We need a six-wheeled rover prototype for driving tests on Earth, ahead of the one that goes to the Moon. Our own rover group builds it and runs it in the soil bin and the yard, two a year. It carries one instrument at a time: 5 kg, 120 x 190 mm and 200 high, M4 holes on 100 x 150 mm in its base, 24 V and CAN. It also carries a dummy of the flight solar array, 700 x 425 mm, that one person stands up or folds flat and that stays at any angle. Our 2.4 GHz antenna has to see over it. Add a tether for data and charging that lets go if somebody trips on it.

With the instrument aboard it should climb 20 degrees of loose soil at 0.1 m/s, and stay put there when the power goes or someone hits the stop. A 100 mm rock under any one wheel must leave all six on the ground. I want 120 mm clear under the body, two hours on level soil per charge, and under 40 kg without the instrument, so two people can lift it. It goes through a 900 mm door. Expect dust and showers. People will grab the antenna support, so 100 N at the antenna mustn't bend it for good. What we learn about grip has to hold for a wheel that could fly. The electronics people will be in it every day. It also goes on show, so it should look like the flight rover.

Keep parts and outside work near 15,000 dollars each. We have mills, lathes, a welding bench, printers and a paint booth. Around us are foundries, moulders, composites people, sheet metal and laser shops, platers and board assemblers.

The designer's answer:

**Loads.** I size at the limit: 40 kg plus 5 kg weighs 441 N, or 74 N per wheel. The hard case is half the weight, 221 N, on one wheel.

**1. Six wheels on the ground: rockers and bogies.** Sprung arms are the alternative. A spring that sinks 100 mm under 74 N adds another 74 N over a 100 mm rock, taken from the other wheels. Free pivots avoid that. Each side has a rocker, with one wheel ahead and a two-wheel bogie behind. A rock under a front wheel turns the two rockers 11° against each other; under a middle wheel it turns the bogie about 21° on its rocker. Stop pins allow ±20° and ±30°; from level ground the rockers have 18° each way.

**2. Keeping the body between the rockers.** A geared cross-shaft would run straight across under the middle hatch, and the instrument's tray could not lift out. So a flat bar turns on an upright pin through the deck, linked to a 124 mm lever on each rocker. With 221 N on a front wheel 379 mm ahead of the pivot, the lever takes 84 N m and the link 675 N. The 30 x 8 mm bar then sees 675 N x 185 mm = 125 N m, about 111 MPa around its 12 mm hole.

Both links together push the bar's pin with 1.35 kN, 24 mm above the middle of its upper 6001 bearing. With one spacer, as in the drives, the two bearings would stand 16 mm apart, and the upper one would take 1.35 x 40 / 16 = 3.4 kN, against a static rating of about 2.4 kN. Four of the same spacers set them 40 mm apart, which leaves 1.35 x 64 / 40 = 2.2 kN.

**3. Turning without steering.** Steered corners need four more gearmotors, about 3 kg before their yokes, and the budget and the 40 kg both suffer. Skidding needs 0.6 x 74 N sideways at four corner wheels, 0.367 m from the middle: 65 N m. Over the 692 mm track that is 31 N, or 3.6 N m, per wheel. The drives have that, so it skids.

**4. One drive, six times.** On 20°, the slope takes 151 N and soil drag, at 0.15 of the load, 62 N. At 116 mm radius that is 25 N m. If only three wheels pull, each needs 8.2 N m.
- The motor gives 55 mN m x 236 x 0.7 = 9 N m at 12 rpm, or 0.15 m/s. Current limits allow 14 N m.
- A spring-applied brake of 0.1 N m holds about 24 N m at the wheel through the gears. The whole rover needs 17.5 N m on 20°.
- The gearmotor is 121 mm long and the wheel 100 mm wide. Inside the wheel it would still stick out, and the wheel would need bearings round a 66 mm case. It sits inboard instead, 11 mm clear of the body's side. That sets the width at 792 mm.
- Two 6001 bearings carry the axle, so the gearhead takes no bending. The outer one is only 12 mm inboard of the wheel's middle.
- The hub flange is drawn onto a 1:10 taper with 6 kN. At a friction of 0.15 it holds about 30 N m without lash.
- Rocker and bogie tubes lie 35 mm apart across the rover. A 35 mm sleeve goes outside the collar on a rocker and inside it on a bogie, so all six cases use the same parts.

**5. A wheel whose grip means something.** A rubber tyre is cheaper, but its results say little about a lunar wheel. The rim is 2 mm 5052 sheet, 200 mm across, with eighteen 16 mm grousers. Nine 6061 spokes are welded into the hub. Welding pulls their feet off the circle, so these are faced afterwards to fit the rim.

**6. Legs from stock tube.** All eight tubes are 22 x 3 mm 6061-T6. The long rocker tube bends most: 221 N x 336 mm = 74 N m at its socket's mouth, about 105 MPa with the twist from the wheel's offset, and about 120 MPa with 14 N m of drive torque on top. Welding would soften the tube at that very place, so tubes are bonded into milled blocks with 0.1 mm of epoxy. Peg screws clock them while it sets.

Each rocker turns on a 20 mm hollow shaft in two 6004 bearings, 46 mm apart. Half the rover's weight puts 221 x 220 / 46 = 1.06 kN on the outer one.

**7. Motor leads through the pivot.** Three 4.5 mm leads run through the shaft's 13 mm bore and inside the rocker tubes, and leave by slots facing the body. Only the loops at the bogie pivots move in the open.

**8. A body that opens every day.** A milled or cast shell makes no sense for two a year. Welded 6063 angles with 1.5 mm riveted skins need no tooling. Three hatches sit over three lift-out trays: drive boards, instrument with control board and computer, and battery. Amber foil gives it the flight look.

**9. Array and antenna.** A 2 kg panel held level needs 2 x 9.81 x 0.195 = 3.8 N m. Disc springs press friction washers at both hinges with 1.2 kN; four faces at 7.5 mm radius and 0.25 friction give 9 N m. The antenna's cover overlaps the panel in plan, so the mast lifts it 36 mm above the upright panel's top edge. At 100 N the 14 x 2.5 mm mast sees 59 N m, or 262 MPa. That is about the yield of 6061, so it is 7075.

**10. Stopping without software.** One contact of the latching button drops the motor contactor; the other opens the brake supply. The brakes fall in and the computer stays on. Six motors at their limit draw 10.4 A, under a 15 A breaker.

**Making**
- Laser-cut, some bent: skins, hatches, trays, grousers, rims (then rolled and welded), panel board.
- Sawn and drilled: tubes, frame angles, ribs. The rocker tubes are also slotted. The mast is only sawn. Frame holes are drilled after welding, so distortion does not shift them.
- Milled: blocks, knuckles, collars, hinges. The sockets keep flats for the heads of the peg screws.
- Turned: shafts, axles, housings, drive cases, hubs.
- Sintered nylon: dome, pod shell, battery cradle.
- From a board assembler: drive boards, control board.
- Bought: gearmotors with brakes, bearings, seals, rod ends, battery, computer, radio, antennas, switches, connectors.

**Assembly and service**
1. Weld and drill the frame; fit the bar's bearing, pivot plates and mast.
2. Rivet the ends, floor and sides on wet sealant and foil them; fit the switches and the rocker shafts, then close the deck the same way.
3. Let the three fitted trays down onto their studs; fit the pod and the differential bar.
4. Build each side on the bench with its drives and leads, then bolt it to its lever and shaft.
5. Fit links, wheels, hatches, panel and dome.

A motor comes out on the inner side, behind its cover, but its screws are reached only with the wheel and hub flange off.

**Check**
- Instrument, 5 kg: met; its 120 x 190 mm seat has six M4 nuts on 100 x 150 mm and 250 mm up to the hatch for its 200, and the control board has a socket for its 24 V and CAN.
- 20° at 0.1 m/s: torque and speed are there by calculation; grip to be tested.
- Holding with power off: brakes met by calculation; grip to be tested.
- Grip that holds for a flight wheel: rim, spokes and grousers are all metal, with no rubber; to be tested.
- 100 mm rock: travel met. Climbing it takes an estimated 8.2 N m at a front wheel; to be tested.
- Clearance under the body: met, 159 mm on level ground. With a front wheel on a 100 mm rock, the bogie end comes down to about 128 mm. The links are 101 mm long for this, 4 mm less than the bar's pin stands behind the rocker pivots. At the full 105 mm the body would sit 2° low at that end, which would lie 420 x 4 / 124 = 13.5 mm lower and come down to about 115 mm. The drive cases clear only 83 mm, so a taller rock must go under a wheel or under the body, clear of the cases. Whether you need the 120 mm there too is an open question to you; it would take bigger wheels.
- Two hours: 80% of 240 Wh allows 96 W; the brakes take 18 W, computer and radio 7 W, the instrument up to 24 W by its 1 A fuse, and moving on level soil about 7 W at the wheels. That leaves 40 W for the contactor's coil and all losses. To be tested.
- Mass: estimated 35 kg; to be weighed.
- 900 mm door: met, 792 mm.
- Panel: size met, 700 x 425 mm; one person lifts it from flat with about 31 N at its top edge, by calculation; friction to be tested.
- Antenna over the panel: met, by 36 mm.
- Tether: it carries CAN and the charge, and its connector pulls out at 40 N in a straight line; a sideways pull is to be tested.
- 100 N at the antenna: the tube holds, at 262 MPa against about 500 for 7075; clamps and collar to be tested. Pushed toward the upright panel, the mast's collar touches its edge after about 7 mm. What that puts on the panel's hinges has yet to be worked out.
- Dust and showers: to be tested. Drives have O-rings and shaft seals, hatches have gaskets. The floor drains and the dome's vents are open.
- Daily access: met, with a nuisance. One screw on each of two hatches lies under a hinge pin with 32 mm above it. It needs a short key, and the hatch slides out sideways. Both screws have yet to be moved clear of the pins; the hatches will slide out sideways even then.
- Look: foil, panel and dome serve it; yours to judge.
- Cost: not costed; quotes must be set against the 15,000 dollars before anything is ordered. Skid turning, one common drive, stock sections and no tooling serve it.

The weak spots I would load first are the lead slots of the rocker tubes, long and short. Each takes about 25 N m of twist where the slot cuts 12 mm out of the wall. The stress there must be worked out before release. Next comes the differential bar's pin: with half the weight on one front wheel, the 1.35 kN of both links bends its 12 mm to about 190 MPa at the upper bearing, which then carries nine tenths of its static rating. Annealed 303 yields from about 205 MPa, which leaves too little, so the pin must change to a stronger steel such as 17-4PH.

design.py (build123d, millimetres) builds the pieces and their assembly, and ends with product, the parts list, where each made piece names the folder of its shop programs. Its other words: bodies: what moves as one, the first standing still; joins: how the copies of a body hold; joints: a tree, each at 0 in the pose drawn; stops: copies that meet at the end of a range; loops: pins that close a linkage; rolls: how it runs on the floor; cables: drawn only; order: each copy with the way it comes from, and how far; show: about six seconds of the product at work; along: threaded on before the wire is fixed; carries: the load of its use; yearly: how many are made in a year; spec: the ratings, loads, sizes and flows of such a product; drives: what moves each axis; tools: tool points with their payload. Part 1 of 4:

FILE: design.py
"""Six-wheeled lunar rover prototype: rocker-bogie suspension with a differential bar, hub drives, folding panel and mast."""
from contextlib import contextmanager
from functools import cache
from math import atan2, ceil, cos, degrees, dist, hypot, radians, sin, sqrt, tan

from build123d import *


# ---------------------------------------------------------------- sizes
# The body's origin lies midway between the rocker pivots, x toward the mast. "_OUT" is a distance from its middle plane.
CHAMFER = 0.5  # lead-in on seats, spigots and shaft ends
CLEAR = {3: 3.4, 4: 4.5, 5: 5.5, 6: 6.6, 8: 8.4}  # clearance holes by thread
CORE = {3: 2.5, 4: 3.3, 5: 4.2, 6: 5, 8: 6.8}  # tap drills
PITCH = {3: 0.5, 4: 0.7, 5: 0.8, 6: 1, 8: 1.25}
SLIP, GRIP = 0.04, 0.01  # comes off a spigot that is pushed in by hand; goes on a seat that a bearing is pressed on
SHEET, PLATE, RADIUS = 1.5, 2, 2  # thin sheet, thick sheet, least inside radius of bends
CLINCH, STUD = (5.4, 0.9, 7.9, 2), (4, 12)  # self-clinching M4 nut: shank, its length, body, its height; flush stud: shank, length

# suspension
LONG_ARM, SHORT_ARM, OUTER_ARM, INNER_ARM = 425, 175, 230, 198
SPREAD = 61  # each tube from the middle of its block
ROCKER_OUT, BOGIE_OUT, WHEEL_OUT = 215, 250, 346
ROCKER_TRAVEL, BOGIE_TRAVEL = 20, 30  # each way
BOGIE_MID = -123  # middle of the bogie block from the short tube, on level ground
TUBE_D, TUBE_WALL = 22, 3  # wall
SOCKET_BORE, SOCKET_DEPTH, SOCKET_W, EYE_T = 22.2, 30, 30, 32  # the tubes are bonded in with a 0.1 line of epoxy
SOCKET_SCREWS, PEG_HOLE = (10, 22), 4.2  # from the tube's end; their tips clock it while the epoxy sets, and stop short of its bore
BLEND, EDGE_R, EDGE_PILOT, EDGE_LAND = 6, 10, 6, 0.2  # inside corners; rounding of the sockets, its cutter's pilot, and the land it leaves
ROCKER_EYE, ROCKER_REACH, ROCKER_WEB_T, ROCKER_WEB = 42, 48, 24, (50, 22)
KNUCKLE_EYE, KNUCKLE_REACH, LUG_T, LUG_R, LUG_W = 36, 52, 10, 38, 27
BOGIE_EYE, BOGIE_REACH, BOGIE_WALL = 34, 48, 2
COLLAR_REACH = 65
LEAD_WAY, LEAD_SLOT, SLOT_LINING, SLOT_LIP = (14, 9.5), (25, 12), 1.25, 0.8  # for the motor leads: in the rocker block, in the back of its tubes, the grommet there
LEAD_EXITS = {"Long rocker tube": 295, "Short rocker tube": 85}  # these slots, from the rocker pivot
LEAD_CLIPS, CLIP_TURN = {"Long rocker tube": 318, "Outer bogie tube": 100, "Inner bogie tube": 100}, 30  # M4 for a clip: from the tube's pivot, round from its back
CAP_T, CAP_PCD, CAP_SINK, CAP_RECESS, CAP_RECESS_DEPTH = 7, 32, 4.2, 16, 3
HEAD_SINK_D, COUNTERSINK = 7.5, 9  # counterbore and countersink for an M4 head
LEVER, LEVER_T, LEVER_TIP, LEVER_TAIL, LEVER_FAN = 124, 8, 22, 48, 36
LEVER_POCKET, LEVER_BORDER, LEVER_POCKET_DEPTH, LEVER_EYE = (28, 108), 4, 1.5, 6.2
STOP_PIN, STOP_LEAD, STOP_SEAT, STOP_SLOT = 12, 2.5, 11.97, 13  # ISO 8734 m6, its reamed seat and its slot
STOP_PIN_L = {"Stop pin": 45, "Long stop pin": 55}  # of the bogie, of the rocker
ROCKER_STOP_R, BOGIE_STOP_R, BOGIE_STOP_DEPTH = 35, 27, 14
PIVOT_D, PIVOT_BORE, PIVOT_FLANGE_T, PIVOT_SPIGOT = 20, 13, 6, 4
PIVOT_BEARING, PIVOT_SPACER, PIVOT_NUT = (20, 42, 12), 34, (32, 6)  # 6004 and KM4
PIVOT_IN = 120  # inner face of the inner rocker bearing
HOUSING_D, HOUSING_FLANGE, HOUSING_PCD, HOUSING_LIP = 52, 90, 70, 3
PIVOT_PLATE_W, PIVOT_PLATE_T, PIVOT_PLATE_X = 130, 8, (-50, 0, 50)
BUSH = (20, 23, 11.5, 30, 1.5)  # bore, outside, length, flange, flange thickness
BUSH_CHAMFER = BUSH[4]  # at the mouths of its seat: it clears the bend under the flange of the wrapped bush
PIN_HEX, PIN_THREAD = 10.1, 12  # a key holds the bogie pin while its screw is tightened
SHIM = (20, 28, 1)
CLIPS = {12: (1, 11.5, 1.8, 3.3), 20: (1.2, 19, 2.6, 4), 28: (1.2, 29.4, 2.9, 4.8), 42: (1.75, 44.5, 4.1, 5.9)}  # DIN 471 and 472: thickness, groove, back, lug

# differential
BAR_X, LINK, LINK_D, LINK_STUD = -105, 101, 10, 14  # the links are 4 shorter than the bar stands behind the pivots, which levels the body
ROD_END = (6, 9, 6.75, 18, 12.7, 30)  # bore, ball width, eye width, eye, ball, reach
BAR_T, BAR_W, BAR_END_W = 8, 30, 14  # width
BAR_HOUSING_D, BAR_SPIGOT, BAR_FLANGE, BAR_FLANGE_T, BAR_PCD = 36, 32, 52, 7, 44
BAR_SPACERS = 4  # they hold the bar's bearings far enough apart for the push of both links

# wheel
RIM_D, RIM_T, WHEEL_W = 200, 2, 100
SPOKES, GROUSERS = 9, 18
GROUSER_H, GROUSER_FOOT, GROUSER_GAUGE, GROUSER_HOLES, GROUSER_HOLE = 16, 15, 9.5, (-25, 0, 25), 3.2
SPOKE_T, SPOKE_ROOT, SPOKE_TIP, SPOKE_LEG, SLOT_START, SLOT_R = 5, 40, 76, 8, 50, 3.5
FOOT_W, FOOT_T, FOOT_L = 11, 5, 84
FOOT_PLAY, FOOT_LEAD = 0.1, 1  # the rim slides over the feet, which are faced after welding
TENON, TENON_PLAY, HUB_SLOT_L = 4, 0.1, 24  # each spoke stands in a slot that is open to the hub's back
HUB_D, HUB_L, HUB_RECESS, HUB_RECESS_DEPTH, HUB_WEB, HUB_POCKET = 72, 50, 54, 10, 5, 52
HUB_PILOT, HUB_PCD, HUB_SCREWS = 20, 32, 6
FLANGE_D, FLANGE_T = 42, 9

# wheel drive
WHEEL_BEARING, SPACER_L, SEAL = (12, 28, 8), 8, (15, 24, 7)  # 6001
AXLE_HEX, HEX_BLANK, MOTOR_HEX, HEX_PLAY, HEX_DEPTH = 10, 11.5, 8, 0.1, 12
# An M6 at 7.5 N m draws the hub flange onto the axle's taper of 1:10 with 6 kN. The taper then holds 30 N m by friction, against 14 at peak,
# and 20 N m of tilt, against 9 in a skid turn; the hexagon beyond it is a positive drive in reserve.
TAPER, TAPER_L, TAPER_GRIP, DRAW_GAP = 0.1, 8, 0.03, 1  # on the diameter; length; interference when drawn up; room left to draw
END_WASHER = (6.4, 17, 3)  # DIN 7349
CASE_D, CASE_BORE, CASE_PCD, CASE_SPIGOT, SPIGOT = 66, 52, 59, 6, 3
O_RING, O_GROOVE = (49, 1.5), (49.7, 1.8, 3.9)  # on each spigot of the case, squeezed by 23%; its groove's floor, and its walls from the shoulder
COVER_L, COVER_DEPTH, COVER_BORE, COVER_T, HEAD_WAY = 20, 18, 46, 4, 8  # the shut cup over the brake; under its screws' heads, and the room for them
COVER_FLAT, SOCKET_THREAD, SOCKET_FLANGE, SOCKET_BACK = 31.5, (12, 1), (14, 3), 8  # the seat of the motor's sealed socket; its thread, hexagon and length behind that
NOSE_D, CARRIER_FLANGE_T, GEAR_SEAT = 50, 12, 37
GEAR_D, GEAR_L, GEAR_PCD, GEAR_PILOT, GEAR_SHAFT = 42, 73, 35, 3, 15  # a planetary head of the 42 mm frame with three stages
MOTOR_D, MOTOR_L, BRAKE_D, BRAKE_L, ENCODER_D, ENCODER_L = 43, 27, 32, 14, 30, 7  # a flat motor of the 43 mm frame with its adapter flange
PLUG_D, PLUG_L, PLUG_NOSE, PLUG_LATCH = 12, 42, (9, 10), 0.4  # keyed round plugs of the motors and the tether
ELBOW = (15, 26)  # the angled plug of a bogie's drive: its tail's axis above the socket, and the tail's length
LEAD_D, LEAD_SLOPE = 4.5, 40  # the leads leave the tubes at this angle
LOOP_BENDS, LOOP_RISE = {"middle": (17, -6), "end": (-8, 1.5)}, (45, 88)  # their loops bend so far past the bogie's pivot and out from the plugs, then rise to its tubes
CLIP_SIZES = {"Lead clip": 4, "Radio lead clip": 3}  # each half a millimetre under its lead
P_CLIP, CLIP_WASHER = (10, 1.2, 8, 5, 4.4), (4.3, 9, 0.8)  # nylon P-clip: width, thickness, screw from the cable's side, legs beyond it, hole
BUNG, BUNG_FLANGE, BUNG_PCD = (13.3, 12), (18, 2), 6.2  # rubber, in the rocker shaft's inner mouth: it seals and grips the three leads

# body
BODY_L, BODY_W, BODY_H, DECK = 840, 336, 255, 106  # width
FILM, FILM_GAP = 0.1, 0.3  # foil with its transfer tape
ANGLE, ANGLE_T, GAUGE, CHANNEL = 25, 3, 14, (60, 30)
RIVET_D, RIVET_HOLE, RIVET_HEAD, RIVET_SINK = 3.2, 3.3, 6.7, 1
RAIL_X, CROSS_Y, POST_Z = (-380, -240, -100, 100, 240, 380), (-90, 0, 90), (-55, 55)  # rivets
STOP_BUTTON, MAIN_SWITCH, TETHER = (-95, 25), (-30, 25), (-20, -110)  # on the bogie end, seen from outside
BUTTON_HOLE, BUSH_HOLE, GROMMET_HOLE, GROMMET_ROOM, GROMMET_Y = 22.3, 12.3, 8, 14, -60
GROMMET_BORE, GROMMET_LIP, RADIO_LEAD_D, SWITCH_CASE = 5, 1.8, 3.5, (32, 32, 40)
BAYS = {"Board": (180, -276), "Payload": (260, 80), "Battery": (114, 323)}  # each a hatch over a tray: length and middle of the opening
HATCH_W, HATCH_LAP, HATCH_CORNER, HATCH_PITCH = 220, 15, 10, 100  # its screws stand no further apart than the pitch
GASKET_T, GASKET_SET = 3, 1  # closed-cell foam, and how far a hatch presses it
DRAIN_D, DRAIN_Y, DRIP_DRAIN, SEALANT = 5, 120, (-384, -88), 1  # in the floor, one under the radio lead's drip loop; the bead round what passes a skin

# panel and hinges
PANEL_X, PANEL_L, PANEL_H, PANEL_CORNER, BOARD_T = 40, 700, 425, 8, 10
PANEL_DROP, PANEL_LEAN = 18, 5  # its lower edge lies below the hinge pin, from which its heights count
RIB_PITCH, RIB_W, RIB_T, RIB_WALL, CROSS_RIB_Z = 400, 15, 10, 1.5, 212
RIB_SCREWS, CROSS_RIB_SCREWS = (66, 226, 386), (-150, 0, 150)  # from behind
WING_W, WING_H, WING_T, WING_TOP, WING_HOLES, KEEL_W = 52, 46, 3, 43, (36, 26), 16
POST_W, POST_T, POST_FLARE, NECK_T, NECK_ROOT = 20, 5, 4, 10, 5.2
HINGE_Y, HINGE_H, POST_L, POST_HOLES, NECK_BACK = -114, 48, 58, 46, 16
KNUCKLE_R, LEAF_T, TONGUE_T, HINGE_BORE, INSIDE_R = 11, 6, 8, 10.1, 3.2  # behind the panel
# Each leaf turns on a shoulder screw that is tight in its post, between two friction washers. Five disc springs in series, 1.25 short of
# their free height, press these with 1.2 kN through a plate that a dowel keeps from turning: 9 N m in all, against 4 N m of the panel held level.
SHOULDER, SHOULDER_THREAD, SHOULDER_NECK, SHOULDER_HEAD = (10, 20), (8, 13), (6.25, 2.8), (16, 7, 5)  # ISO 7379
FRICTION_WASHER, SPRING, SPRINGS = (10.2, 20, 2), (10.2, 20, 1.1), 5  # DIN 2093 A20, free height 1.55
DOWEL, DOWEL_SEAT, DOWEL_AT, ANCHOR_TAIL = (5, 24), 4.98, (7, -13), 11

# mast and dome
MAST_X, MAST_Y, MAST_D, MAST_WALL, MAST_TOP = 406, -128, 14, 2.5, 598  # wall
CLAMP_T, CLAMP_Z, CLAMP_GAUGES, CLAMP_TAIL, CLAMP_SLIT = 12, (-82, 82), (8.5, 18.5), 19, 2
MAST_COLLAR_D, MAST_COLLAR_L, MAST_COLLAR_FLANGE, MAST_COLLAR_PCD, MAST_SEAT = 20, 46, 40, 30, 14.1
DOME_D, DOME_WAIST, DOME_LIP, DOME_H, DOME_FLARE, DOME_WALL = 100, 105, 116, 112, 28, 2.5
DOME_RECESS, DOME_PLATE_D, DOME_PCD, VENTS, VENT = 4, 106, 94, 36, (2, 7)

# red pod
POD_X, POD_Z, POD_OUT, POD_L, POD_FRONT, POD_BACK, POD_WALL = -460, 96, 95, 72, 62, 70, 2.5
POD_PCD, POD_GROMMET, RADIO_SCREWS, WHIP_L = 58, (0, 20), ((-12, -5), (12, -5)), 65
BRACKET_T, BRACKET_Y, BRACKET_EAR, BRACKET_LEG, BRACKET_SCREWS = 3, (-22, 8), 18, 62, (116, 134)
BOSS_D, BOSS_HOLE, BOSS_L = 8, 2.3, 12  # for tapping screws

# electrics
TRAYS = {"Board": "Board tray", "Payload": "Tray", "Battery": "Battery tray"}  # places on a tray count from its middle
TRAY_W, TRAY_LIP, TRAY_GAP, TRAY_EDGE, TRAY_STUD_Y, STANDOFF = 210, 15, 2, 9, 93, (4.2, 8)  # each lifts out through its hatch
PAYLOAD_X, PAYLOAD_HOLES = 18, (100, 150)  # a seat of 120 by 190, 200 high, with six M4
VOLTS, MOTOR_AMPS, WINDING_OHMS, BRAKE_WATTS = 24, 1.74, 8.1, 3
PCB_T, PCB_MARGIN, PCB_HOLE, SOCKET_H = 2, 5, 3.2, 9
DRIVE_BOARD, DRIVE_BOARD_AT = (130, 80), (-20, 44)
MOTOR_SOCKETS, POWER_SOCKET, BUS_SOCKET = ((-40, -32), (-4, -32), (32, -32)), (-30, 32), (30, 32)
CHANNELS = ("end", "front", "middle")  # the wheel on each motor socket of a drive board, from the bogie end
MOTOR_PLUGS = {"phases": -6.25, "hall": 4.5, "brake": 14.5}  # JST PH-3, GH-5 and PH-2: under 8 by 5, so that each passes every way of its lead
CONTROL_BOARD, CONTROL_BOARD_AT = (80, 130), (-85, 0)
CONTROL_SOCKETS = {"supply": (32, 0), "near bus": (32, 42), "far bus": (32, -42), "coil": (32, -20), "computer": (32, 20),
                   "button": (-32, 40), "tether": (-32, 14), "payload": (-32, -14), "radio": (-32, -40)}
BATTERY, BATTERY_X, CRADLE_WALL, CRADLE_H, STRAP_W, STRAP_HOLES, PAD_T = (78, 150, 70), 12, 2.5, 25, 25, 184, 3
MODULES = {"Computer": ((44, 92, 30), "Payload", (103, 0)), "Contactor": ((30, 30, 45), "Board", (67, -50)),
           "Terminal block": ((26, 70, 18), "Board", (67, 30)), "Fuse holder": ((20, 48, 22), "Battery", (-43, 0))}  # size, tray, place on it
EAR, EAR_T, POLE_PITCH, POLE_SCREW = 12, 4, 11, 8  # the modules' ears and terminals
POWER_PITCH, SIGNAL_PITCH = 3.96, 2.5  # JST VH and XH
LEAD_POST, TIE_X, TIE_Y, RADIO_POST = (7.1, 25), {"Payload": -102, "Board": 54}, 82, (-60, -93)  # M4 standoffs for the ties of the motor leads and the radio lead's clip
BUNDLE_D, TIE, TIE_HEAD, TIE_EYE = 9.8, (3.6, 1.2), (6.4, 8.8, 4.6), (4.4, 1.8)  # three leads; a cable tie's strap, head and screw eye

NEAR_SWING = 7.46
SPOKE_PHASE = {"end": 0, "middle": -11, "front": 14}

# folds of the side film and wrinkles of the panel film: from, to, width, height
FOLDS = [
    (-175, 100, -345, 72, 20, 3), (-170, 97, -414, 22, 26, 4), (-168, 92, -414, -14, 24, 4), (-176, 84, -412, -50, 20, 4),
    (-182, 74, -385, -62, 14, 3), (-105, 94, -405, -100, 30, 5), (-125, 78, -345, -105, 18, 4), (-340, 102, -414, 42, 18, 4),
    (-365, 100, -415, 76, 14, 3), (-332, 84, -395, 20, 14, 3), (-410, -60, -330, -142, 26, 4), (-400, -143, -300, -85, 22, 4),
    (48, 86, 410, -45, 44, 5), (28, 84, 345, -72, 34, 5), (24, 76, 300, -92, 22, 4), (75, 96, 400, 0, 26, 3),
    (16, 88, 62, -8, 20, 4), (36, 50, 170, -48, 20, 4), (60, -18, 290, -108, 22, 4), (78, -58, 295, -136, 22, 4),
    (70, -76, 225, -142, 28, 5), (62, -98, 150, -144, 18, 4), (362, 98, 414, 42, 18, 4), (335, 60, 414, 30, 16, 3),
    (375, 0, 415, 26, 14, 3), (370, -4, 414, -32, 14, 3), (310, -70, 410, -140, 30, 4), (415, -50, 345, -142, 20, 4),
    (-100, 88, -36, 8, 46, 5), (-72, 68, -12, 48, 28, 4), (-122, 80, -142, -6, 26, 5), (-160, 45, -185, -38, 24, 4),
    (-150, 5, -75, -42, 36, 5), (-205, 12, -178, -70, 22, 4), (-275, -66, -200, -22, 30, 5), (-258, -32, -212, -104, 26, 4),
    (-300, -100, -222, -80, 20, 4), (-270, -142, -150, -112, 22, 4), (-170, -52, -108, -82, 24, 4), (-125, -112, -42, -72, 22, 5),
    (-118, -138, -30, -104, 20, 4), (-58, -28, -26, -98, 24, 5), (-22, -62, 32, -112, 26, 5), (46, -30, 14, -92, 20, 4),
    (-44, -142, 22, -108, 22, 4), (66, -56, 36, -142, 22, 5), (-110, 100, 90, 94, 10, 2)]
WRINKLES = [
    (-340, 128, -212, 124, 9, 1), (-340, 42, -212, 48, 10, 1.2), (-290, -30, -222, -34, 9, 1), (-294, -40, -302, -100, 10, 1.2),
    (-340, -102, -212, -98, 8, 1), (-312, -108, -300, -180, 12, 1.2), (-280, -140, -246, -108, 9, 1), (-335, 185, -240, 165, 12, 1),
    (-186, -100, -70, -106, 8, 1), (-150, 2, -108, -55, 12, 1), (-130, -150, -75, -188, 10, 1), (-60, -200, 40, -182, 10, 1),
    (34, 4, 22, -42, 12, 1.2), (70, -20, 110, -75, 12, 1), (140, 0, 168, -95, 12, 1.2), (80, -150, 170, -128, 10, 1),
    (88, 168, 112, 203, 14, 1.5), (70, 58, 186, 66, 14, 1.5), (90, 84, 165, 118, 10, 1), (214, 42, 335, 54, 9, 1.2),
    (270, 122, 340, 120, 8, 1), (285, 30, 312, -100, 12, 1), (232, -184, 330, -160, 12, 1.2), (-186, 74, -150, 110, 10, 1)]

# ---------------------------------------------------------------- sizes that follow
RIM_R, HALF_W = RIM_D / 2, WHEEL_W / 2
FOOT_R = sqrt((RIM_R - RIM_T - FOOT_PLAY) ** 2 - (FOOT_W / 2) ** 2)  # the screws draw the rim onto the foot's edges
FRAME_X, FRAME_Y = BODY_L / 2 - SHEET, BODY_W / 2 - SHEET
FRAME_TOP, FRAME_BOTTOM = DECK - SHEET, DECK - BODY_H + SHEET
FRAME_H, FRAME_MID, CROSS_L = FRAME_TOP - FRAME_BOTTOM, (FRAME_TOP + FRAME_BOTTOM) / 2, 2 * (FRAME_Y - ANGLE)
BLOCK_IN, BLOCK_FACE = ROCKER_OUT - EYE_T / 2, ROCKER_OUT + EYE_T / 2
LEVER_IN, PLUG_OUT, PLUG_SEAT = BLOCK_IN - LEVER_T, BLOCK_IN - COVER_L / 2, COVER_FLAT + SOCKET_FLANGE[1]
PLATE_IN = FRAME_Y - ANGLE_T - PIVOT_PLATE_T
PIVOT_STACK = 2 * PIVOT_BEARING[2] + PIVOT_SPACER
BEARING_STACK = 2 * WHEEL_BEARING[2] + SPACER_L
BAR_STACK = 2 * WHEEL_BEARING[2] + BAR_SPACERS * SPACER_L
CASE_OUT = BOGIE_OUT + EYE_T / 2  # the carrier's flange
SLEEVE_L = BOGIE_OUT - ROCKER_OUT
BEARING_SEAT = GEAR_SEAT + GEAR_PILOT + SPACER_L  # inner wheel bearing, from the carrier's flange
NOSE_L = BEARING_SEAT + BEARING_STACK + 1 + SEAL[2]
AXLE_TAIL, TAPER_START, FLANGE_L = 6.5, BEARING_STACK + SEAL[2] + 2, FLANGE_T + HUB_WEB - 0.5
TAPER_END, AXLE_END, TAPER_DEPTH = TAPER_START + TAPER_L, TAPER_START + FLANGE_L - DRAW_GAP, TAPER_L + DRAW_GAP
WASHER_T, JAM_T = 1.6, 3
LINK_OUT = LEVER_IN - WASHER_T - ROD_END[1] / 2
BAR_Z = LEVER - ROD_END[1] / 2 - WASHER_T - BAR_T
BAR_SEAT = DECK - 2  # top of the bar's upper bearing
PIN_TOP = BOGIE_OUT + EYE_T / 2 - BOGIE_WALL - ROCKER_OUT  # the bogie pin, from the middle of the knuckle; its end bears on the floor of its seat
PIN_CLIP, PIN_FLOOR = -EYE_T / 2 - BUSH[4] - SHIM[2] - 0.1, PIN_TOP - PIN_THREAD
HINGE_X, HINGE_Z = (PANEL_X - RIB_PITCH / 2, PANEL_X + RIB_PITCH / 2), DECK + HINGE_H
PANEL_BACK = KNUCKLE_R + LEAF_T
PANEL_FRONT = PANEL_BACK + BOARD_T + 2 * FILM
PANEL_MID = PANEL_H / 2 - PANEL_DROP
RIB_L = PANEL_H - PANEL_DROP - WING_TOP
TONGUE_X, POST_Y = NECK_T / 2 + FRICTION_WASHER[2], (NECK_BACK - KNUCKLE_R) / 2
SPRING_H = (SHOULDER[1] - 2 * FRICTION_WASHER[2] - TONGUE_T - SHEET) / SPRINGS  # each, as fitted
TRAY_Z, TRAY_L = FRAME_BOTTOM + ANGLE_T, {bay: length - 2 * TRAY_GAP for bay, (length, x) in BAYS.items()}
HATCH_Z, DECK_GROMMET = DECK + GASKET_T - GASKET_SET, (GAUGE - FRAME_X, GROMMET_Y)
STRAP_H = BATTERY[2] + PAD_T  # from the cradle's ears to the strap's underside
SIDES = {"near": -1, "far": 1}
BASE = (Align.CENTER, Align.CENTER, Align.MIN)


def polar(r, angle):
    return r * cos(radians(angle)), r * sin(radians(angle))


def circle_of(d, count, start=0):
    return [polar(d / 2, start + 360 * k / count) for k in range(count)]


def grid_of(length, width, x=0, y=0):
    return [(x + a * length / 2, y + b * width / 2) for a in (-1, 1) for b in (-1, 1)]


def border_of(length, width, pitch, x=0):
    """Places evenly spaced round a rectangle, a pitch apart at most."""
    nx, ny = ceil(length / pitch), ceil(width / pitch)
    return [(x + length * (i / nx - 0.5), width * (j / ny - 0.5)) for i in range(nx + 1) for j in range(ny + 1) if i in (0, nx) or j in (0, ny)]


def steps(start, *runs, bore=False, edge=CHAMFER):
    """A turned outline (r, z) from z = start through runs of (diameter, end), with its standing corners chamfered."""
    way, points = -1 if bore else 1, []
    for k, (d, end) in enumerate(runs):
        r = d / 2
        for z, along, other in ((start, 1, k - 1), (end, -1, k + 1)):
            rise = way * (d - runs[other][0]) / 2 if 0 <= other < len(runs) else 2 * edge
            c = min(edge, rise / 2, (end - start) / 3)
            points += [(r - way * c, z), (r, z + along * c)][::along] if c > 0 else [(r, z)]
        start = end
    return points


# ---------------------------------------------------------------- turned outlines: outside, bore
HUB_FLOOR = HUB_L / 2 - HUB_RECESS_DEPTH
HUB = (steps(-HUB_L / 2, (HUB_D, HUB_L / 2), edge=1),
       steps(-HUB_L / 2, (HUB_POCKET, HUB_FLOOR - HUB_WEB), (HUB_PILOT, HUB_FLOOR), (HUB_RECESS, HUB_L / 2), bore=True, edge=1))
TAPER_MOUTH, HEX_BORE = (SEAL[0] - TAPER_GRIP) / 2, (AXLE_HEX + HEX_PLAY) / 2
HUB_FLANGE = (steps(0, (FLANGE_D, FLANGE_T), (HUB_PILOT - SLIP, FLANGE_L)),
              [(TAPER_MOUTH + CHAMFER, 0), *[(TAPER_MOUTH - TAPER * z / 2, z) for z in (CHAMFER, TAPER_DEPTH)], (HEX_BORE, TAPER_DEPTH), (HEX_BORE, FLANGE_L)])
AXLE = ([*steps(-AXLE_TAIL, (WHEEL_BEARING[0] + GRIP, BEARING_STACK), (SEAL[0], TAPER_START))[:-2], (SEAL[0] / 2, TAPER_START),
         ((SEAL[0] - TAPER * TAPER_L) / 2, TAPER_END), (HEX_BLANK / 2, TAPER_END), *steps(TAPER_END, (HEX_BLANK, AXLE_END))[2:]], None)
CARRIER = (steps(-CASE_SPIGOT, (CASE_BORE - SLIP, 0), (CASE_D, CARRIER_FLANGE_T), (NOSE_D, NOSE_L)),
           steps(-CASE_SPIGOT, (GEAR_D + 1, GEAR_SEAT), (WHEEL_BEARING[1], BEARING_SEAT + BEARING_STACK), (SEAL[1] - 2, NOSE_L - SEAL[2]), (SEAL[1], NOSE_L), bore=True))
SPACER = (steps(0, (WHEEL_BEARING[1] - 0.2, SPACER_L), edge=0.3), steps(0, (23, SPACER_L), bore=True, edge=0.3))
INNER_BEARING_SPACER = (steps(0, (16, SPACER_L), edge=0.3), steps(0, (WHEEL_BEARING[0] + 0.2, SPACER_L), bore=True, edge=0.3))
SLEEVE = (steps(-CASE_SPIGOT, (CASE_BORE - SLIP, 0), (CASE_D, SLEEVE_L)), steps(-CASE_SPIGOT, (COVER_BORE, SPIGOT), (CASE_BORE, SLEEVE_L), bore=True))
COVER = (steps(-COVER_L, (CASE_D, 0), (CASE_BORE - SLIP, CASE_SPIGOT)), None)
CAP = (steps(-SPIGOT, (PIVOT_D - SLIP, 0), (ROCKER_EYE, CAP_T)), steps(-SPIGOT, (8, CAP_T - CAP_RECESS_DEPTH), (CAP_RECESS, CAP_T), bore=True))
SHAFT_START, SHAFT_FACE = -PIVOT_NUT[1] - 2, LEVER_IN - PIVOT_IN
ROCKER_SHAFT = (steps(SHAFT_START, (PIVOT_D, PIVOT_STACK), (25, SHAFT_FACE - PIVOT_FLANGE_T), (ROCKER_EYE, SHAFT_FACE), (PIVOT_D - SLIP, SHAFT_FACE + LEVER_T + PIVOT_SPIGOT)),
                steps(SHAFT_START, (PIVOT_BORE, SHAFT_FACE + LEVER_T + PIVOT_SPIGOT), bore=True))
BUNG_MOUTH = PIVOT_IN + SHAFT_START - BUNG_FLANGE[1]
HOUSING_FACE, HOUSING_END = PLATE_IN - PIVOT_IN, PIVOT_STACK + 5
PIVOT_HOUSING = (steps(-HOUSING_LIP, (HOUSING_D, HOUSING_FACE - PIVOT_PLATE_T), (HOUSING_FLANGE, HOUSING_FACE), (HOUSING_D - SLIP, HOUSING_END)),
                 steps(-HOUSING_LIP, (PIVOT_BEARING[1] - 5, 0), (PIVOT_BEARING[1], HOUSING_END), bore=True))
OUTER_SPACER = (steps(0, (PIVOT_BEARING[1] - 0.2, PIVOT_SPACER), edge=0.3), steps(0, (36, PIVOT_SPACER), bore=True, edge=0.3))
INNER_SPACER = (steps(0, (25, PIVOT_SPACER), edge=0.3), steps(0, (PIVOT_D + 0.2, PIVOT_SPACER), bore=True, edge=0.3))
BOGIE_PIN = (steps(PIN_CLIP - 3, (BUSH[0] - SLIP, EYE_T / 2 + BUSH[4]), (BUSH[3], SLEEVE_L - EYE_T / 2 - 0.2), (BUSH[0] - SLIP, PIN_TOP)),
             [(PIN_HEX / 2 + CHAMFER, PIN_CLIP - 3), (PIN_HEX / 2, PIN_CLIP - 3 + CHAMFER), (PIN_HEX / 2, PIN_FLOOR), (4, PIN_FLOOR + 0.3 * (PIN_HEX - 8)),
              (4, PIN_TOP - CHAMFER), (4 + CHAMFER, PIN_TOP)])
BAR_PIN = (steps(-BAR_STACK - 3, (WHEEL_BEARING[0] + GRIP, 0), (16, BAR_Z - BAR_SEAT), (WHEEL_BEARING[0] - SLIP, BAR_Z + BAR_T - BAR_SEAT - 0.3)), None)
BAR_FACE = FRAME_TOP - ANGLE_T - BAR_SEAT
BAR_HOUSING = (steps(-BAR_STACK - 4, (BAR_HOUSING_D, BAR_FACE - BAR_FLANGE_T), (BAR_FLANGE, BAR_FACE), (BAR_SPIGOT - SLIP, 3)),
               steps(-BAR_STACK - 4, (WHEEL_BEARING[1], 0), (20, 3), bore=True))
LINK_BODY = LINK / 2 - ROD_END[5] - JAM_T - 2.5
LINK_ROD = (steps(-LINK_BODY - 2.5 - LINK_STUD, (6, -LINK_BODY), (LINK_D, LINK_BODY), (6, LINK_BODY + 2.5 + LINK_STUD), edge=0.7), None)
MAST_COLLAR = (steps(-MAST_COLLAR_L, (MAST_COLLAR_D, -3), (MAST_COLLAR_FLANGE, 0), edge=0.3),
               [*steps(-MAST_COLLAR_L, (MAST_SEAT, -3), bore=True, edge=0.3)[:2], (MAST_SEAT / 2, -3), (MAST_D / 2 - MAST_WALL, -3), (MAST_D / 2 - MAST_WALL, 0)])
# grooves of circlips and O-rings: floor diameter, from, to
SPIGOT_GROOVE = (O_GROOVE[0], -O_GROOVE[2], -O_GROOVE[1])
AXLE_GROOVE = (CLIPS[12][1], -CLIPS[12][0] - 0.1, 0)
BAR_PIN_GROOVE = (CLIPS[12][1], -BAR_STACK - CLIPS[12][0] - 0.1, -BAR_STACK)
PIN_GROOVE = (CLIPS[20][1], PIN_CLIP - CLIPS[20][0] - 0.1, PIN_CLIP)
BAR_HOUSING_GROOVE = (CLIPS[28][1], -BAR_STACK - CLIPS[28][0] - 0.1, -BAR_STACK)
HOUSING_GROOVE = (CLIPS[42][1], PIVOT_STACK, PIVOT_STACK + CLIPS[42][0] + 0.1)

# ---------------------------------------------------------------- hole patterns
CASE_HOLES, GEAR_HOLES = circle_of(CASE_PCD, 4, 45), circle_of(GEAR_PCD, 4, 45)
HUB_HOLES, CAP_HOLES = circle_of(HUB_PCD, HUB_SCREWS), circle_of(CAP_PCD, 6, 30)
HOUSING_HOLES, BAR_HOLES = circle_of(HOUSING_PCD, 4, 45), circle_of(BAR_PCD, 4, 45)
PLATE_HOLES = [(x, z) for x in PIVOT_PLATE_X for z in (FRAME_BOTTOM + GAUGE, FRAME_TOP - GAUGE)]
SIDE_RIVETS = ([(x, z) for x in RAIL_X for z in (FRAME_BOTTOM + GAUGE, FRAME_TOP - GAUGE)]
               + [(way * (FRAME_X - GAUGE), FRAME_MID + z) for way in (-1, 1) for z in POST_Z])
END_RIVETS = ([(y, z) for y in CROSS_Y for z in (FRAME_BOTTOM + GAUGE, FRAME_TOP - GAUGE)]
              + [(way * (FRAME_Y - GAUGE), FRAME_MID + z) for way in (-1, 1) for z in POST_Z])
LID_HOLES = ([(x, way * (FRAME_Y - GAUGE)) for x in RAIL_X for way in (-1, 1)]
             + [(way * (FRAME_X - GAUGE), y) for y in CROSS_Y for way in (-1, 1)])
POST_SCREWS = {x: [(x, HINGE_Y + POST_Y + way * POST_HOLES / 2) for way in (-1, 1)] for x in HINGE_X}
HATCH_SCREWS = {bay: border_of(length + HATCH_LAP, HATCH_W + HATCH_LAP, HATCH_PITCH, x) for bay, (length, x) in BAYS.items()}
DRAINS = [(x, way * DRAIN_Y, DRAIN_D) for length, x in BAYS.values() for way in (-1, 1)] + [(*DRIP_DRAIN, DRAIN_D)]
BRACKET_NUTS = [(y, FRAME_TOP - GAUGE) for y in BRACKET_SCREWS]
END_OPENINGS = [(*STOP_BUTTON, BUTTON_HOLE), (*MAIN_SWITCH, BUSH_HOLE), (*TETHER, BUSH_HOLE), *[(*at, CLEAR[4]) for at in BRACKET_NUTS]]
BUNG_HOLES = dict(zip(("left", "front", "right"), circle_of(BUNG_PCD, 3, 60)))  # x points along the short tube
SEALED = {"Housing sealant": (BAR_X, 0, BAR_SPIGOT), "Mast sealant": (MAST_X, MAST_Y, MAST_D)}  # what stands up through the deck
DECK_OPENINGS = [(x, y, d + 2 * SEALANT) for x, y, d in SEALED.values()]
WING_SCREWS = grid_of(*WING_HOLES, 0, WING_TOP - WING_H / 2)
LEAF_SCREWS = [(way * RIB_PITCH / 2 + x, z) for way in (-1, 1) for x, z in WING_SCREWS]
PANEL_SCREWS = [(way * RIB_PITCH / 2, z) for way in (-1, 1) for z in RIB_SCREWS] + [(x, CROSS_RIB_Z) for x in CROSS_RIB_SCREWS]
PANEL_HOLES = [(x, z - PANEL_MID, CLEAR[4]) for x, z in LEAF_SCREWS] + [(x, z - PANEL_MID, CLEAR[3]) for x, z in PANEL_SCREWS]
COLLAR_HOLES, DOME_HOLES, POD_HOLES = circle_of(MAST_COLLAR_PCD, 3, 90), circle_of(DOME_PCD, 4, 45), circle_of(POD_PCD, 3, 30)
TRAY_STUDS = {bay: grid_of(length - 2 * TRAY_EDGE, 2 * TRAY_STUD_Y) for bay, length in TRAY_L.items()}
STRAP_STUDS = {"Battery": [(BATTERY_X, way * STRAP_HOLES / 2) for way in (-1, 1)]}
MODULE_STUDS = {bay: [(x, y + way * (size[1] + EAR) / 2) for size, tray, (x, y) in MODULES.values() if tray == bay for way in (-1, 1)] for bay in BAYS}
PAYLOAD_NUTS = {"Payload": [(PAYLOAD_X + a * PAYLOAD_HOLES[0] / 2, b * PAYLOAD_HOLES[1] / 2) for a in (-1, 1) for b in (-1, 0, 1)]}


def board_holes(size, x=0, y=0):
    return grid_of(size[0] - 2 * PCB_MARGIN, size[1] - 2 * PCB_MARGIN, x, y)


STANDOFFS = {"Payload": board_holes(CONTROL_BOARD, *CONTROL_BOARD_AT),
             "Board": [at for side in (-1, 1) for at in board_holes(DRIVE_BOARD, DRIVE_BOARD_AT[0], side * DRIVE_BOARD_AT[1])]}
TIE_POSTS = {bay: [(x, side * TIE_Y) for side in (-1, 1)] for bay, x in TIE_X.items()}
LEAD_POSTS = {**TIE_POSTS, "Board": [*TIE_POSTS["Board"], RADIO_POST]}

# tubes: length; frame angles: length, and (along, from the corner, diameter) in the flat leg and in the upright leg;
# clearance holes for M4 are countersunk
TUBES = {"Long rocker tube": LONG_ARM - ROCKER_REACH - COLLAR_REACH + 2 * SOCKET_DEPTH,
         "Short rocker tube": SHORT_ARM - ROCKER_REACH - KNUCKLE_REACH + 2 * SOCKET_DEPTH,
         "Outer bogie tube": OUTER_ARM - BOGIE_REACH - COLLAR_REACH + 2 * SOCKET_DEPTH,
         "Inner bogie tube": INNER_ARM - BOGIE_REACH - COLLAR_REACH + 2 * SOCKET_DEPTH}


def row(places, d):
    return [(x, GAUGE, d) for x in places]


ANGLES = {"Frame rail": (2 * FRAME_X, row(RAIL_X, RIVET_HOLE), row(RAIL_X, RIVET_HOLE) + row(PIVOT_PLATE_X, CLEAR[4])),
          "Corner post": (FRAME_H - 2 * ANGLE, row(POST_Z, RIVET_HOLE), row(POST_Z, RIVET_HOLE)),
          "Mast post": (FRAME_H - 2 * ANGLE, row(POST_Z, RIVET_HOLE), row(POST_Z, RIVET_HOLE) + [(z, g, CLEAR[4]) for z in CLAMP_Z for g in CLAMP_GAUGES]),
          "Bottom cross member": (CROSS_L, row(CROSS_Y, RIVET_HOLE), row(CROSS_Y, RIVET_HOLE)),
          "Mast cross member": (CROSS_L, row(CROSS_Y, RIVET_HOLE) + [(-MAST_Y, FRAME_X - MAST_X, MAST_D + 1)], row(CROSS_Y, RIVET_HOLE)),
          "Pod cross member": (CROSS_L, row(CROSS_Y, RIVET_HOLE) + row([GROMMET_Y], GROMMET_ROOM), row(CROSS_Y, RIVET_HOLE) + row([-y for y in BRACKET_SCREWS], CLINCH[0])),
          "Hinge bearer": (CROSS_L, row([y for x, y in POST_SCREWS[HINGE_X[0]]], CLINCH[0]), []),
          "Tray bearer": (CROSS_L, row((-TRAY_STUD_Y, TRAY_STUD_Y), STUD[0]), [])}
MAST_BOTTOM = FRAME_MID + CLAMP_Z[0] - CLAMP_T / 2
CLAMP_W = 2 * (FRAME_X - ANGLE_T - MAST_X)
CLAMP_HOLES = [g - FRAME_Y - MAST_Y for g in CLAMP_GAUGES]
CLAMP_PINCH = CLAMP_TAIL - 5


# ---------------------------------------------------------------- sketches and features that several pieces share
def section(outside, bore=None):
    """The half section of a round piece."""
    inside = bore or [(0, outside[0][1]), (0, outside[-1][1])]
    with BuildSketch(Plane.XZ) as sketch:
        with BuildLine():
            Polyline(*outside, *inside[::-1], close=True)
        make_face()
    return sketch.sketch


def groove(d, start, end, depth):
    return section([(d / 2 + depth, start), (d / 2 + depth, end)], [(d / 2, start), (d / 2, end)])


def holes(places, d, start, end, plane=Plane.XY):
    """Holes square to a plane, from start to end above it."""
    with Locations(*[plane * Pos(x, y, start) for x, y in places]):
        Cylinder(d / 2, end - start, align=BASE, mode=Mode.SUBTRACT)


def countersinks(places, plane):
    """For M4 screws that go in along a plane's normal."""
    with Locations(*[plane * Pos(x, y) for x, y in places]):
        Cone(COUNTERSINK / 2, CLEAR[4] / 2, (COUNTERSINK - CLEAR[4]) / 2, align=BASE, mode=Mode.SUBTRACT)


def blind_hole(d, depth, plane):
    """A drilled hole with its 118 degree point, down from a plane."""
    revolve(plane * section([(d / 2, -depth), (d / 2, 0)], [(0, -depth - 0.3 * d), (0, 0)]), Axis(plane.origin, plane.z_dir), mode=Mode.SUBTRACT)


def hexagon(flats, z=0):
    with BuildSketch(Plane.XY.offset(z)) as sketch:
        RegularPolygon(flats / 2, 6, major_radius=False)
    return sketch.sketch


def plate_outline(length, width, openings, y=0, corner=0):
    """A rectangle, y off the origin, with round openings (x, y, diameter)."""
    with BuildSketch() as sketch:
        with Locations((0, y)):
            RectangleRounded(length, width, corner) if corner else Rectangle(length, width)
        for x, up, d in openings:
            with Locations((x, up)):
                Circle(d / 2, mode=Mode.SUBTRACT)
    return sketch.sketch


def sized(places, d):
    return [(x, y, d) for x, y in places]


def bent_section(plane, thickness, *corners):
    """The edge of a bent sheet, from the corners of its middle line."""
    with BuildSketch(plane) as sketch:
        with BuildLine():
            FilletPolyline(*corners, radius=max(RADIUS, thickness) + thickness / 2)
            offset(amount=thickness / 2, side=Side.BOTH, kind=Kind.ARC)
        make_face()
        for end, inner in ((corners[0], corners[1]), (corners[-1], corners[-2])):
            with Locations(end):
                Rectangle(thickness, 2 * thickness, rotation=degrees(atan2(end[1] - inner[1], end[0] - inner[0])), align=(Align.MIN, Align.CENTER), mode=Mode.SUBTRACT)
    return sketch.sketch


def socket_outline(eye, reach, angles):
    """A round eye with a square socket along each angle."""
    with BuildSketch() as sketch:
        Circle(eye / 2)
        for angle in angles:
            Rectangle(reach, SOCKET_W, rotation=angle, align=(Align.MIN, Align.CENTER))
        fillet([v for v in sketch.vertices() if eye / 2 - 1 < hypot(v.X, v.Y) < eye / 2 + 1 and v.X > -eye / 2 + 0.01 and hypot(v.X - eye / 2, v.Y) > 1e-3], BLEND)
    return sketch.sketch


EDGE_OFF, EDGE_TIP = (SOCKET_W + EDGE_PILOT) / 2 + EDGE_LAND, SOCKET_W / 2 - EDGE_R + EDGE_LAND


def edge_start(eye):
    """Where the rounding of a socket runs out, short of the eye."""
    return round(sqrt((eye / 2 + EDGE_R + EDGE_PILOT / 2 + 0.5) ** 2 - EDGE_OFF ** 2), 1)


@cache
def edge_rounding():
    """What rounding one edge of a socket takes away, with its run-out."""
    top = EDGE_R + EDGE_PILOT / 2
    with BuildPart() as cut:
        with BuildSketch(Plane.YZ) as half:
            Rectangle(top, EDGE_R, align=Align.MIN)
            with Locations((top, 0)):
                Circle(EDGE_R, mode=Mode.SUBTRACT)
        extrude(amount=SOCKET_DEPTH + 5)
        mirror(about=Plane.XZ)
        revolve(half.sketch, Axis.Z, 180)
    return cut.part


def round_edges(eye, edges):
    """Rounds the socket edges (angle, side, face)."""
    for angle, side, face in edges:
        with Locations(Rot(Z=angle) * Pos(edge_start(eye), side * EDGE_OFF, face * EDGE_TIP) * Rot(X=0 if face > 0 else 180)):
            add(edge_rounding(), mode=Mode.SUBTRACT)


def socket_screws(reach, angle):
    return [polar(reach - SOCKET_DEPTH + at, angle) for at in SOCKET_SCREWS]


def socket_plane(angle):
    """Square to a socket, with x along the block's own axis."""
    return Plane((0, 0, 0), x_dir=(0, 0, 1), z_dir=(*polar(1, angle), 0))


def slot_outline(length, width, plane=Plane.XY):
    with BuildSketch(plane) as sketch:
        SlotOverall(length, width)
    return sketch.sketch


def bore_socket(reach, angle, faces=(1,)):
    """A tube socket with its lead-in, and two M4 in the wall of each face named."""
    plane = socket_plane(angle)
    outline = [(SOCKET_BORE / 2, reach - SOCKET_DEPTH), (SOCKET_BORE / 2, reach - CHAMFER), (SOCKET_BORE / 2 + CHAMFER, reach)]
    revolve(plane * section(outline), Axis(plane.origin, plane.z_dir), mode=Mode.SUBTRACT)
    for face in faces:
        holes(socket_screws(reach, angle), 4, *sorted((0, face * EYE_T)))


def bore_eye(d, start=-EYE_T / 2, end=EYE_T / 2, lead=CHAMFER):
    """A seat in a block's eye, with a lead-in at each open end."""
    mouth = [(d / 2, end - lead), (d / 2 + lead, end)] if end == EYE_T / 2 else [(d / 2, end)]
    revolve(section([(d / 2 + lead, start), (d / 2, start + lead), *mouth]), Axis.Z, mode=Mode.SUBTRACT)


def stop_slot(r, middle, travel):
    """The arc in which a stop pin runs."""
    half = travel - degrees((STOP_SLOT - STOP_PIN) / 2 / r)
    with BuildSketch() as sketch:
        SlotArc(Edge.make_circle(r, start_angle=middle - half, end_angle=middle + half), STOP_SLOT)
    return sketch.sketch


def ridges(table, z):
    """Low four-sided ridges on a film, each from its foot to its crest."""
    crests = []
    for x0, y0, x1, y1, width, height in table:
        length, place = dist((x0, y0), (x1, y1)), Pos(x0, y0, z) * Rot(Z=degrees(atan2(y1 - y0, x1 - x0)))
        foot = Face(Wire.make_polygon([(0, 0), (0.7 * length, -width / 2), (length, 0), (0.6 * length, width / 2)]))
        crests.append(loft([place * foot, Vertex((place * Pos(0.62 * length, 0, height)).position)], ruled=True, mode=Mode.PRIVATE))
    add(crests)


# ---------------------------------------------------------------- wheel
RIM_HOLES = (CLEAR[3], GROUSER_HOLE)  # over a spoke, and between two


def make_rim():  # its welded seam lies between two grousers, dressed flush
    with BuildPart() as rim:
        with BuildSketch():
            Circle(RIM_R)
            Circle(RIM_R - RIM_T, mode=Mode.SUBTRACT)
        extrude(amount=HALF_W, both=True)
        for first, d in enumerate(RIM_HOLES):
            with Locations(*[Rot(Z=360 * k / GROUSERS) * Pos(RIM_R, 0, z) * Rot(Y=90) for k in range(first, GROUSERS, 2) for z in GROUSER_HOLES]):
                Cylinder(d / 2, 4 * RIM_T, mode=Mode.SUBTRACT)
    return rim.part


GROUSER_CORNERS = [(SHEET / 2 - GROUSER_GAUGE, GROUSER_H), (SHEET / 2 - GROUSER_GAUGE, SHEET / 2), (GROUSER_FOOT - GROUSER_GAUGE, SHEET / 2)]


def make_grouser():
    with BuildPart() as grouser:
        extrude(bent_section(Plane.XZ, SHEET, *GROUSER_CORNERS), HALF_W, both=True)
        holes([(0, y) for y in GROUSER_HOLES], GROUSER_HOLE, 0, SHEET)
    return grouser.part


def foot_corners(stock=0):
    """The spoke's foot with a lead-in at each end, and the stock that is faced off it after welding."""
    half = [(FOOT_R - FOOT_T, FOOT_L / 2), (FOOT_R - FOOT_LEAD, FOOT_L / 2), (FOOT_R + stock, FOOT_L / 2 - FOOT_LEAD - stock)]
    return [(x, -y) for x, y in half] + half[::-1]


def spoke_outline(stock=0):
    """A spoke seen flat: x is the radius, y runs along the axle. Its tenon butts on the end of the hub's slot."""
    root, neck, butt = HUB_D / 2, FOOT_R - FOOT_T, HUB_SLOT_L - HUB_L / 2
    with BuildSketch() as sketch:
        Polygon((root, -SPOKE_ROOT / 2), (neck, -SPOKE_TIP / 2), *foot_corners(stock), (neck, SPOKE_TIP / 2), (root, SPOKE_ROOT / 2),
                (root, butt), (root - TENON, butt), (root - TENON, -SPOKE_ROOT / 2), align=None)
        fillet([v for v in sketch.vertices() if abs(abs(v.Y) - SPOKE_TIP / 2) < 0.01], SLOT_R)
        add(spoke_window(), mode=Mode.SUBTRACT)
    return sketch.sketch


def spoke_window():
    neck, half = FOOT_R - FOOT_T, SPOKE_TIP / 2 - SPOKE_LEG + 2
    with BuildSketch() as sketch:
        Polygon((SLOT_START - 2 * SLOT_R, 0), (neck, -half), (neck, half), align=None)
        fillet(sketch.vertices(), SLOT_R)
    return sketch.sketch

def make_spoke():
    with BuildPart() as spoke:
        extrude(spoke_outline(), SPOKE_T / 2, both=True)
        with BuildSketch():
            Polygon(*foot_corners(), align=None)
        extrude(amount=FOOT_W / 2, both=True)
        holes([(y, 0) for y in GROUSER_HOLES], 3, FOOT_R - FOOT_T - 1, FOOT_R, Plane.YZ)  # M3
    return spoke.part


def make_hub():
    with BuildPart() as hub:
        revolve(section(*HUB), Axis.Z)
        holes(HUB_HOLES, CLEAR[4], 0, HUB_L)
        with BuildSketch(Plane.XY.offset(-HUB_L / 2)):
            with PolarLocations(HUB_D / 2, SPOKES):
                SlotCenterToCenter(2 * TENON, SPOKE_T + TENON_PLAY)
        extrude(amount=HUB_SLOT_L, mode=Mode.SUBTRACT)
    return hub.part


# ---------------------------------------------------------------- wheel drive
def make_hub_flange():
    with BuildPart() as flange:
        revolve(section(*HUB_FLANGE), Axis.Z)
        extrude(hexagon(AXLE_HEX + HEX_PLAY), FLANGE_L, mode=Mode.SUBTRACT)
        holes(HUB_HOLES, 4, 0, FLANGE_T)  # M4
    return flange.part


AXLE_BORE_DEPTH, END_TAP_DEPTH, END_DRILL_DEPTH = HEX_DEPTH + 3, 12, 15


def make_axle():
    with BuildPart() as axle:
        revolve(section(*AXLE), Axis.Z)
        revolve(groove(*AXLE_GROOVE, 1), Axis.Z, mode=Mode.SUBTRACT)
        with BuildSketch(Plane.XY.offset(TAPER_END)):
            Circle(SEAL[0] / 2)
            RegularPolygon(AXLE_HEX / 2, 6, major_radius=False, mode=Mode.SUBTRACT)
        extrude(amount=AXLE_END - TAPER_END, mode=Mode.SUBTRACT)
        blind_hole(MOTOR_HEX + HEX_PLAY, AXLE_BORE_DEPTH, Plane((0, 0, -AXLE_TAIL), z_dir=(0, 0, -1)))
        extrude(hexagon(MOTOR_HEX + HEX_PLAY, -AXLE_TAIL), HEX_DEPTH, mode=Mode.SUBTRACT)  # takes the gearhead's shaft
        blind_hole(CORE[6], END_DRILL_DEPTH, Plane.XY.offset(AXLE_END))
        holes([(0, 0)], 6, AXLE_END - END_TAP_DEPTH, AXLE_END)  # M6
    return axle.part


GEAR_SCREW_SINK = 4.5


def make_bearing_carrier():
    with BuildPart() as carrier:
        revolve(section(*CARRIER), Axis.Z)
        revolve(groove(*SPIGOT_GROOVE, 2), Axis.Z, mode=Mode.SUBTRACT)
        holes(CASE_HOLES, 4, 0, CARRIER_FLANGE_T)  # M4
        holes(GEAR_HOLES, CLEAR[4], GEAR_SEAT, NOSE_L)
        holes(GEAR_HOLES, HEAD_SINK_D, NOSE_L - GEAR_SCREW_SINK, NOSE_L)
    return carrier.part


def make_turned(outline):
    with BuildPart() as piece:
        revolve(section(*outline), Axis.Z)
    return piece.part


def make_bearing_spacer():
    return make_turned(SPACER)


def make_inner_bearing_spacer():  # backs the first inner ring while a shaft is pressed through both
    return make_turned(INNER_BEARING_SPACER)


def make_motor_sleeve():
    with BuildPart() as sleeve:
        revolve(section(*SLEEVE), Axis.Z)
        revolve(groove(*SPIGOT_GROOVE, 2), Axis.Z, mode=Mode.SUBTRACT)
        holes(CASE_HOLES, CLEAR[4], 0, SLEEVE_L)
    return sleeve.part


def make_motor_cover():
    with BuildPart() as cover:
        revolve(section(*COVER), Axis.Z)
        revolve(groove(*O_GROOVE, 2), Axis.Z, mode=Mode.SUBTRACT)
        holes([(0, 0)], COVER_BORE, -COVER_DEPTH, CASE_SPIGOT)
        with Locations((COVER_FLAT, 0, -COVER_L)):
            Box(CASE_D, CASE_D, COVER_L, align=(Align.MIN, Align.CENTER, Align.MIN), mode=Mode.SUBTRACT)
        holes([(0, -COVER_L / 2)], SOCKET_THREAD[0], 0, COVER_FLAT, Plane.YZ)  # M12 x 1, for the socket
        with BuildSketch(Plane.XY.offset(-COVER_L)):
            with PolarLocations((CASE_PCD + HEAD_WAY) / 2, len(CASE_HOLES), 45):
                SlotCenterToCenter(HEAD_WAY, HEAD_WAY)
        extrude(amount=COVER_L - COVER_T, mode=Mode.SUBTRACT)
        holes(CASE_HOLES, CLEAR[4], -COVER_T, 0)
    return cover.part


ONE_SOCKET_EDGES = [(0, side, face) for side in (-1, 1) for face in (-1, 1)]


def make_motor_collar():
    with BuildPart() as collar:
        extrude(socket_outline(CASE_D, COLLAR_REACH, [0]), SOCKET_W / 2, both=True)
        Cylinder(CASE_D / 2, EYE_T)
        round_edges(CASE_D, ONE_SOCKET_EDGES)
        bore_eye(CASE_BORE)
        bore_socket(COLLAR_REACH, 0)
        holes(CASE_HOLES, CLEAR[4], -EYE_T, EYE_T)
    return collar.part


# ---------------------------------------------------------------- rockers and bogies
def tube_holes(name, face):
    """For the tips of the socket screws; the knuckle, which is turned over on the far side, has them in both faces."""
    start, end = list(SOCKET_SCREWS), [TUBES[name] - at for at in SOCKET_SCREWS]
    return start + end if face > 0 else end if name == "Short rocker tube" else []


def lead_slot_x(name):
    return LEAD_EXITS[name] - ROCKER_REACH + SOCKET_DEPTH


def clip_seat(name):
    """Where a clip is screwed to a tube; z points out of its wall."""
    return Pos(X=LEAD_CLIPS[name] - (ROCKER_REACH if name in LEAD_EXITS else BOGIE_REACH) + SOCKET_DEPTH) * Rot(X=180 - CLIP_TURN) * Pos(Z=TUBE_D / 2)


def make_tube(name):
    with BuildPart() as tube:
        with BuildSketch(Plane.YZ):
            Circle(TUBE_D / 2)
            Circle(TUBE_D / 2 - TUBE_WALL, mode=Mode.SUBTRACT)
        extrude(amount=TUBES[name])
        holes([(x, 0) for x in tube_holes(name, 1)], PEG_HOLE, 0, TUBE_D)
        if tube_holes(name, -1):
            holes([(x, 0) for x in tube_holes(name, -1)], PEG_HOLE, -TUBE_D, 0)
        if name in LEAD_EXITS:
            extrude(Pos(X=lead_slot_x(name)) * slot_outline(*LEAD_SLOT), -TUBE_D, mode=Mode.SUBTRACT)
        if name in LEAD_CLIPS:
            holes([(0, 0)], 4, -TUBE_D / 2, 0, Plane(clip_seat(name)))  # M4
    return tube.part


def make_long_rocker_tube():
    return make_tube("Long rocker tube")


def make_short_rocker_tube():
    return make_tube("Short rocker tube")


def make_outer_bogie_tube():
    return make_tube("Outer bogie tube")


def make_inner_bogie_tube():
    return make_tube("Inner bogie tube")


def webbed_outline(eye, reach, *corners):
    """Two sockets, and the web between the lower corners of their mouths."""
    x, y = polar(hypot(reach, SOCKET_W / 2), SPREAD - degrees(atan2(SOCKET_W / 2, reach)))
    with BuildSketch() as sketch:
        add(socket_outline(eye, reach, [-SPREAD, SPREAD]))
        Polygon((0, 0), (x, -y), *corners, (x, y), align=None)
    return sketch.sketch


def rocker_web_outline():
    return webbed_outline(ROCKER_EYE, ROCKER_REACH, (ROCKER_WEB[0], -ROCKER_WEB[1]), ROCKER_WEB)


ROCKER_EDGES = [(way * SPREAD, way, face) for way in (-1, 1) for face in (-1, 1)]
BOGIE_EDGES = ROCKER_EDGES + [(way * SPREAD, -way, 1) for way in (-1, 1)]


def make_rocker_block():
    with BuildPart() as block:
        extrude(socket_outline(ROCKER_EYE, ROCKER_REACH, [-SPREAD, SPREAD]), SOCKET_W / 2, both=True)
        extrude(rocker_web_outline(), ROCKER_WEB_T / 2, both=True)
        Cylinder(ROCKER_EYE / 2, EYE_T)
        round_edges(ROCKER_EYE, ROCKER_EDGES)
        bore_eye(PIVOT_D)
        for way in (-1, 1):
            bore_socket(ROCKER_REACH, way * SPREAD)
            extrude(slot_outline(*LEAD_WAY, socket_plane(way * SPREAD)), ROCKER_REACH, mode=Mode.SUBTRACT)
        holes(CAP_HOLES, CLEAR[4], -EYE_T, EYE_T)
    return block.part


def make_rocker_cap():
    with BuildPart() as cap:
        revolve(section(*CAP), Axis.Z)  # the M8 in its middle opens for drawing the leads in
        holes(CAP_HOLES, CLEAR[4], 0, CAP_T)
        holes(CAP_HOLES, HEAD_SINK_D, CAP_T - CAP_SINK, CAP_T)
    return cap.part


def lever_outline():
    """The lever points to -x; its tail holds the slot of the rocker's stop."""
    corner = polar(LEVER_TAIL, LEVER_FAN)
    with BuildSketch() as sketch:
        with BuildLine():
            Polyline((corner[0], -corner[1]), (-LEVER, -LEVER_TIP / 2))
            ThreePointArc((-LEVER, -LEVER_TIP / 2), (-LEVER - LEVER_TIP / 2, 0), (-LEVER, LEVER_TIP / 2))
            Polyline((-LEVER, LEVER_TIP / 2), corner)
            ThreePointArc(corner, (LEVER_TAIL, 0), (corner[0], -corner[1]))
        make_face()
        fillet(sketch.vertices().group_by(Axis.X)[-1], 4)
        add(stop_slot(ROCKER_STOP_R, 0, ROCKER_TRAVEL), mode=Mode.SUBTRACT)
    return sketch.sketch


def lever_pocket():
    x, y = polar(LEVER_TAIL, LEVER_FAN)
    low, high = [LEVER_TIP / 2 + (y - LEVER_TIP / 2) * (LEVER - at) / (LEVER + x) - LEVER_BORDER for at in LEVER_POCKET]
    with BuildSketch(Plane.XY.offset(LEVER_T - LEVER_POCKET_DEPTH)) as sketch:
        Polygon((-LEVER_POCKET[1], -high), (-LEVER_POCKET[0], -low), (-LEVER_POCKET[0], low), (-LEVER_POCKET[1], high), align=None)
        fillet(sketch.vertices(), BLEND)
    return sketch.sketch


def make_lever():
    with BuildPart() as lever:
        extrude(lever_outline(), LEVER_T, dir=(0, 0, 1))
        extrude(lever_pocket(), LEVER_POCKET_DEPTH, mode=Mode.SUBTRACT)
        holes([(0, 0)], PIVOT_D, 0, LEVER_T)
        holes(CAP_HOLES, CLEAR[4], 0, LEVER_T)
        holes([(-LEVER, 0)], LEVER_EYE, 0, LEVER_T)
    return lever.part
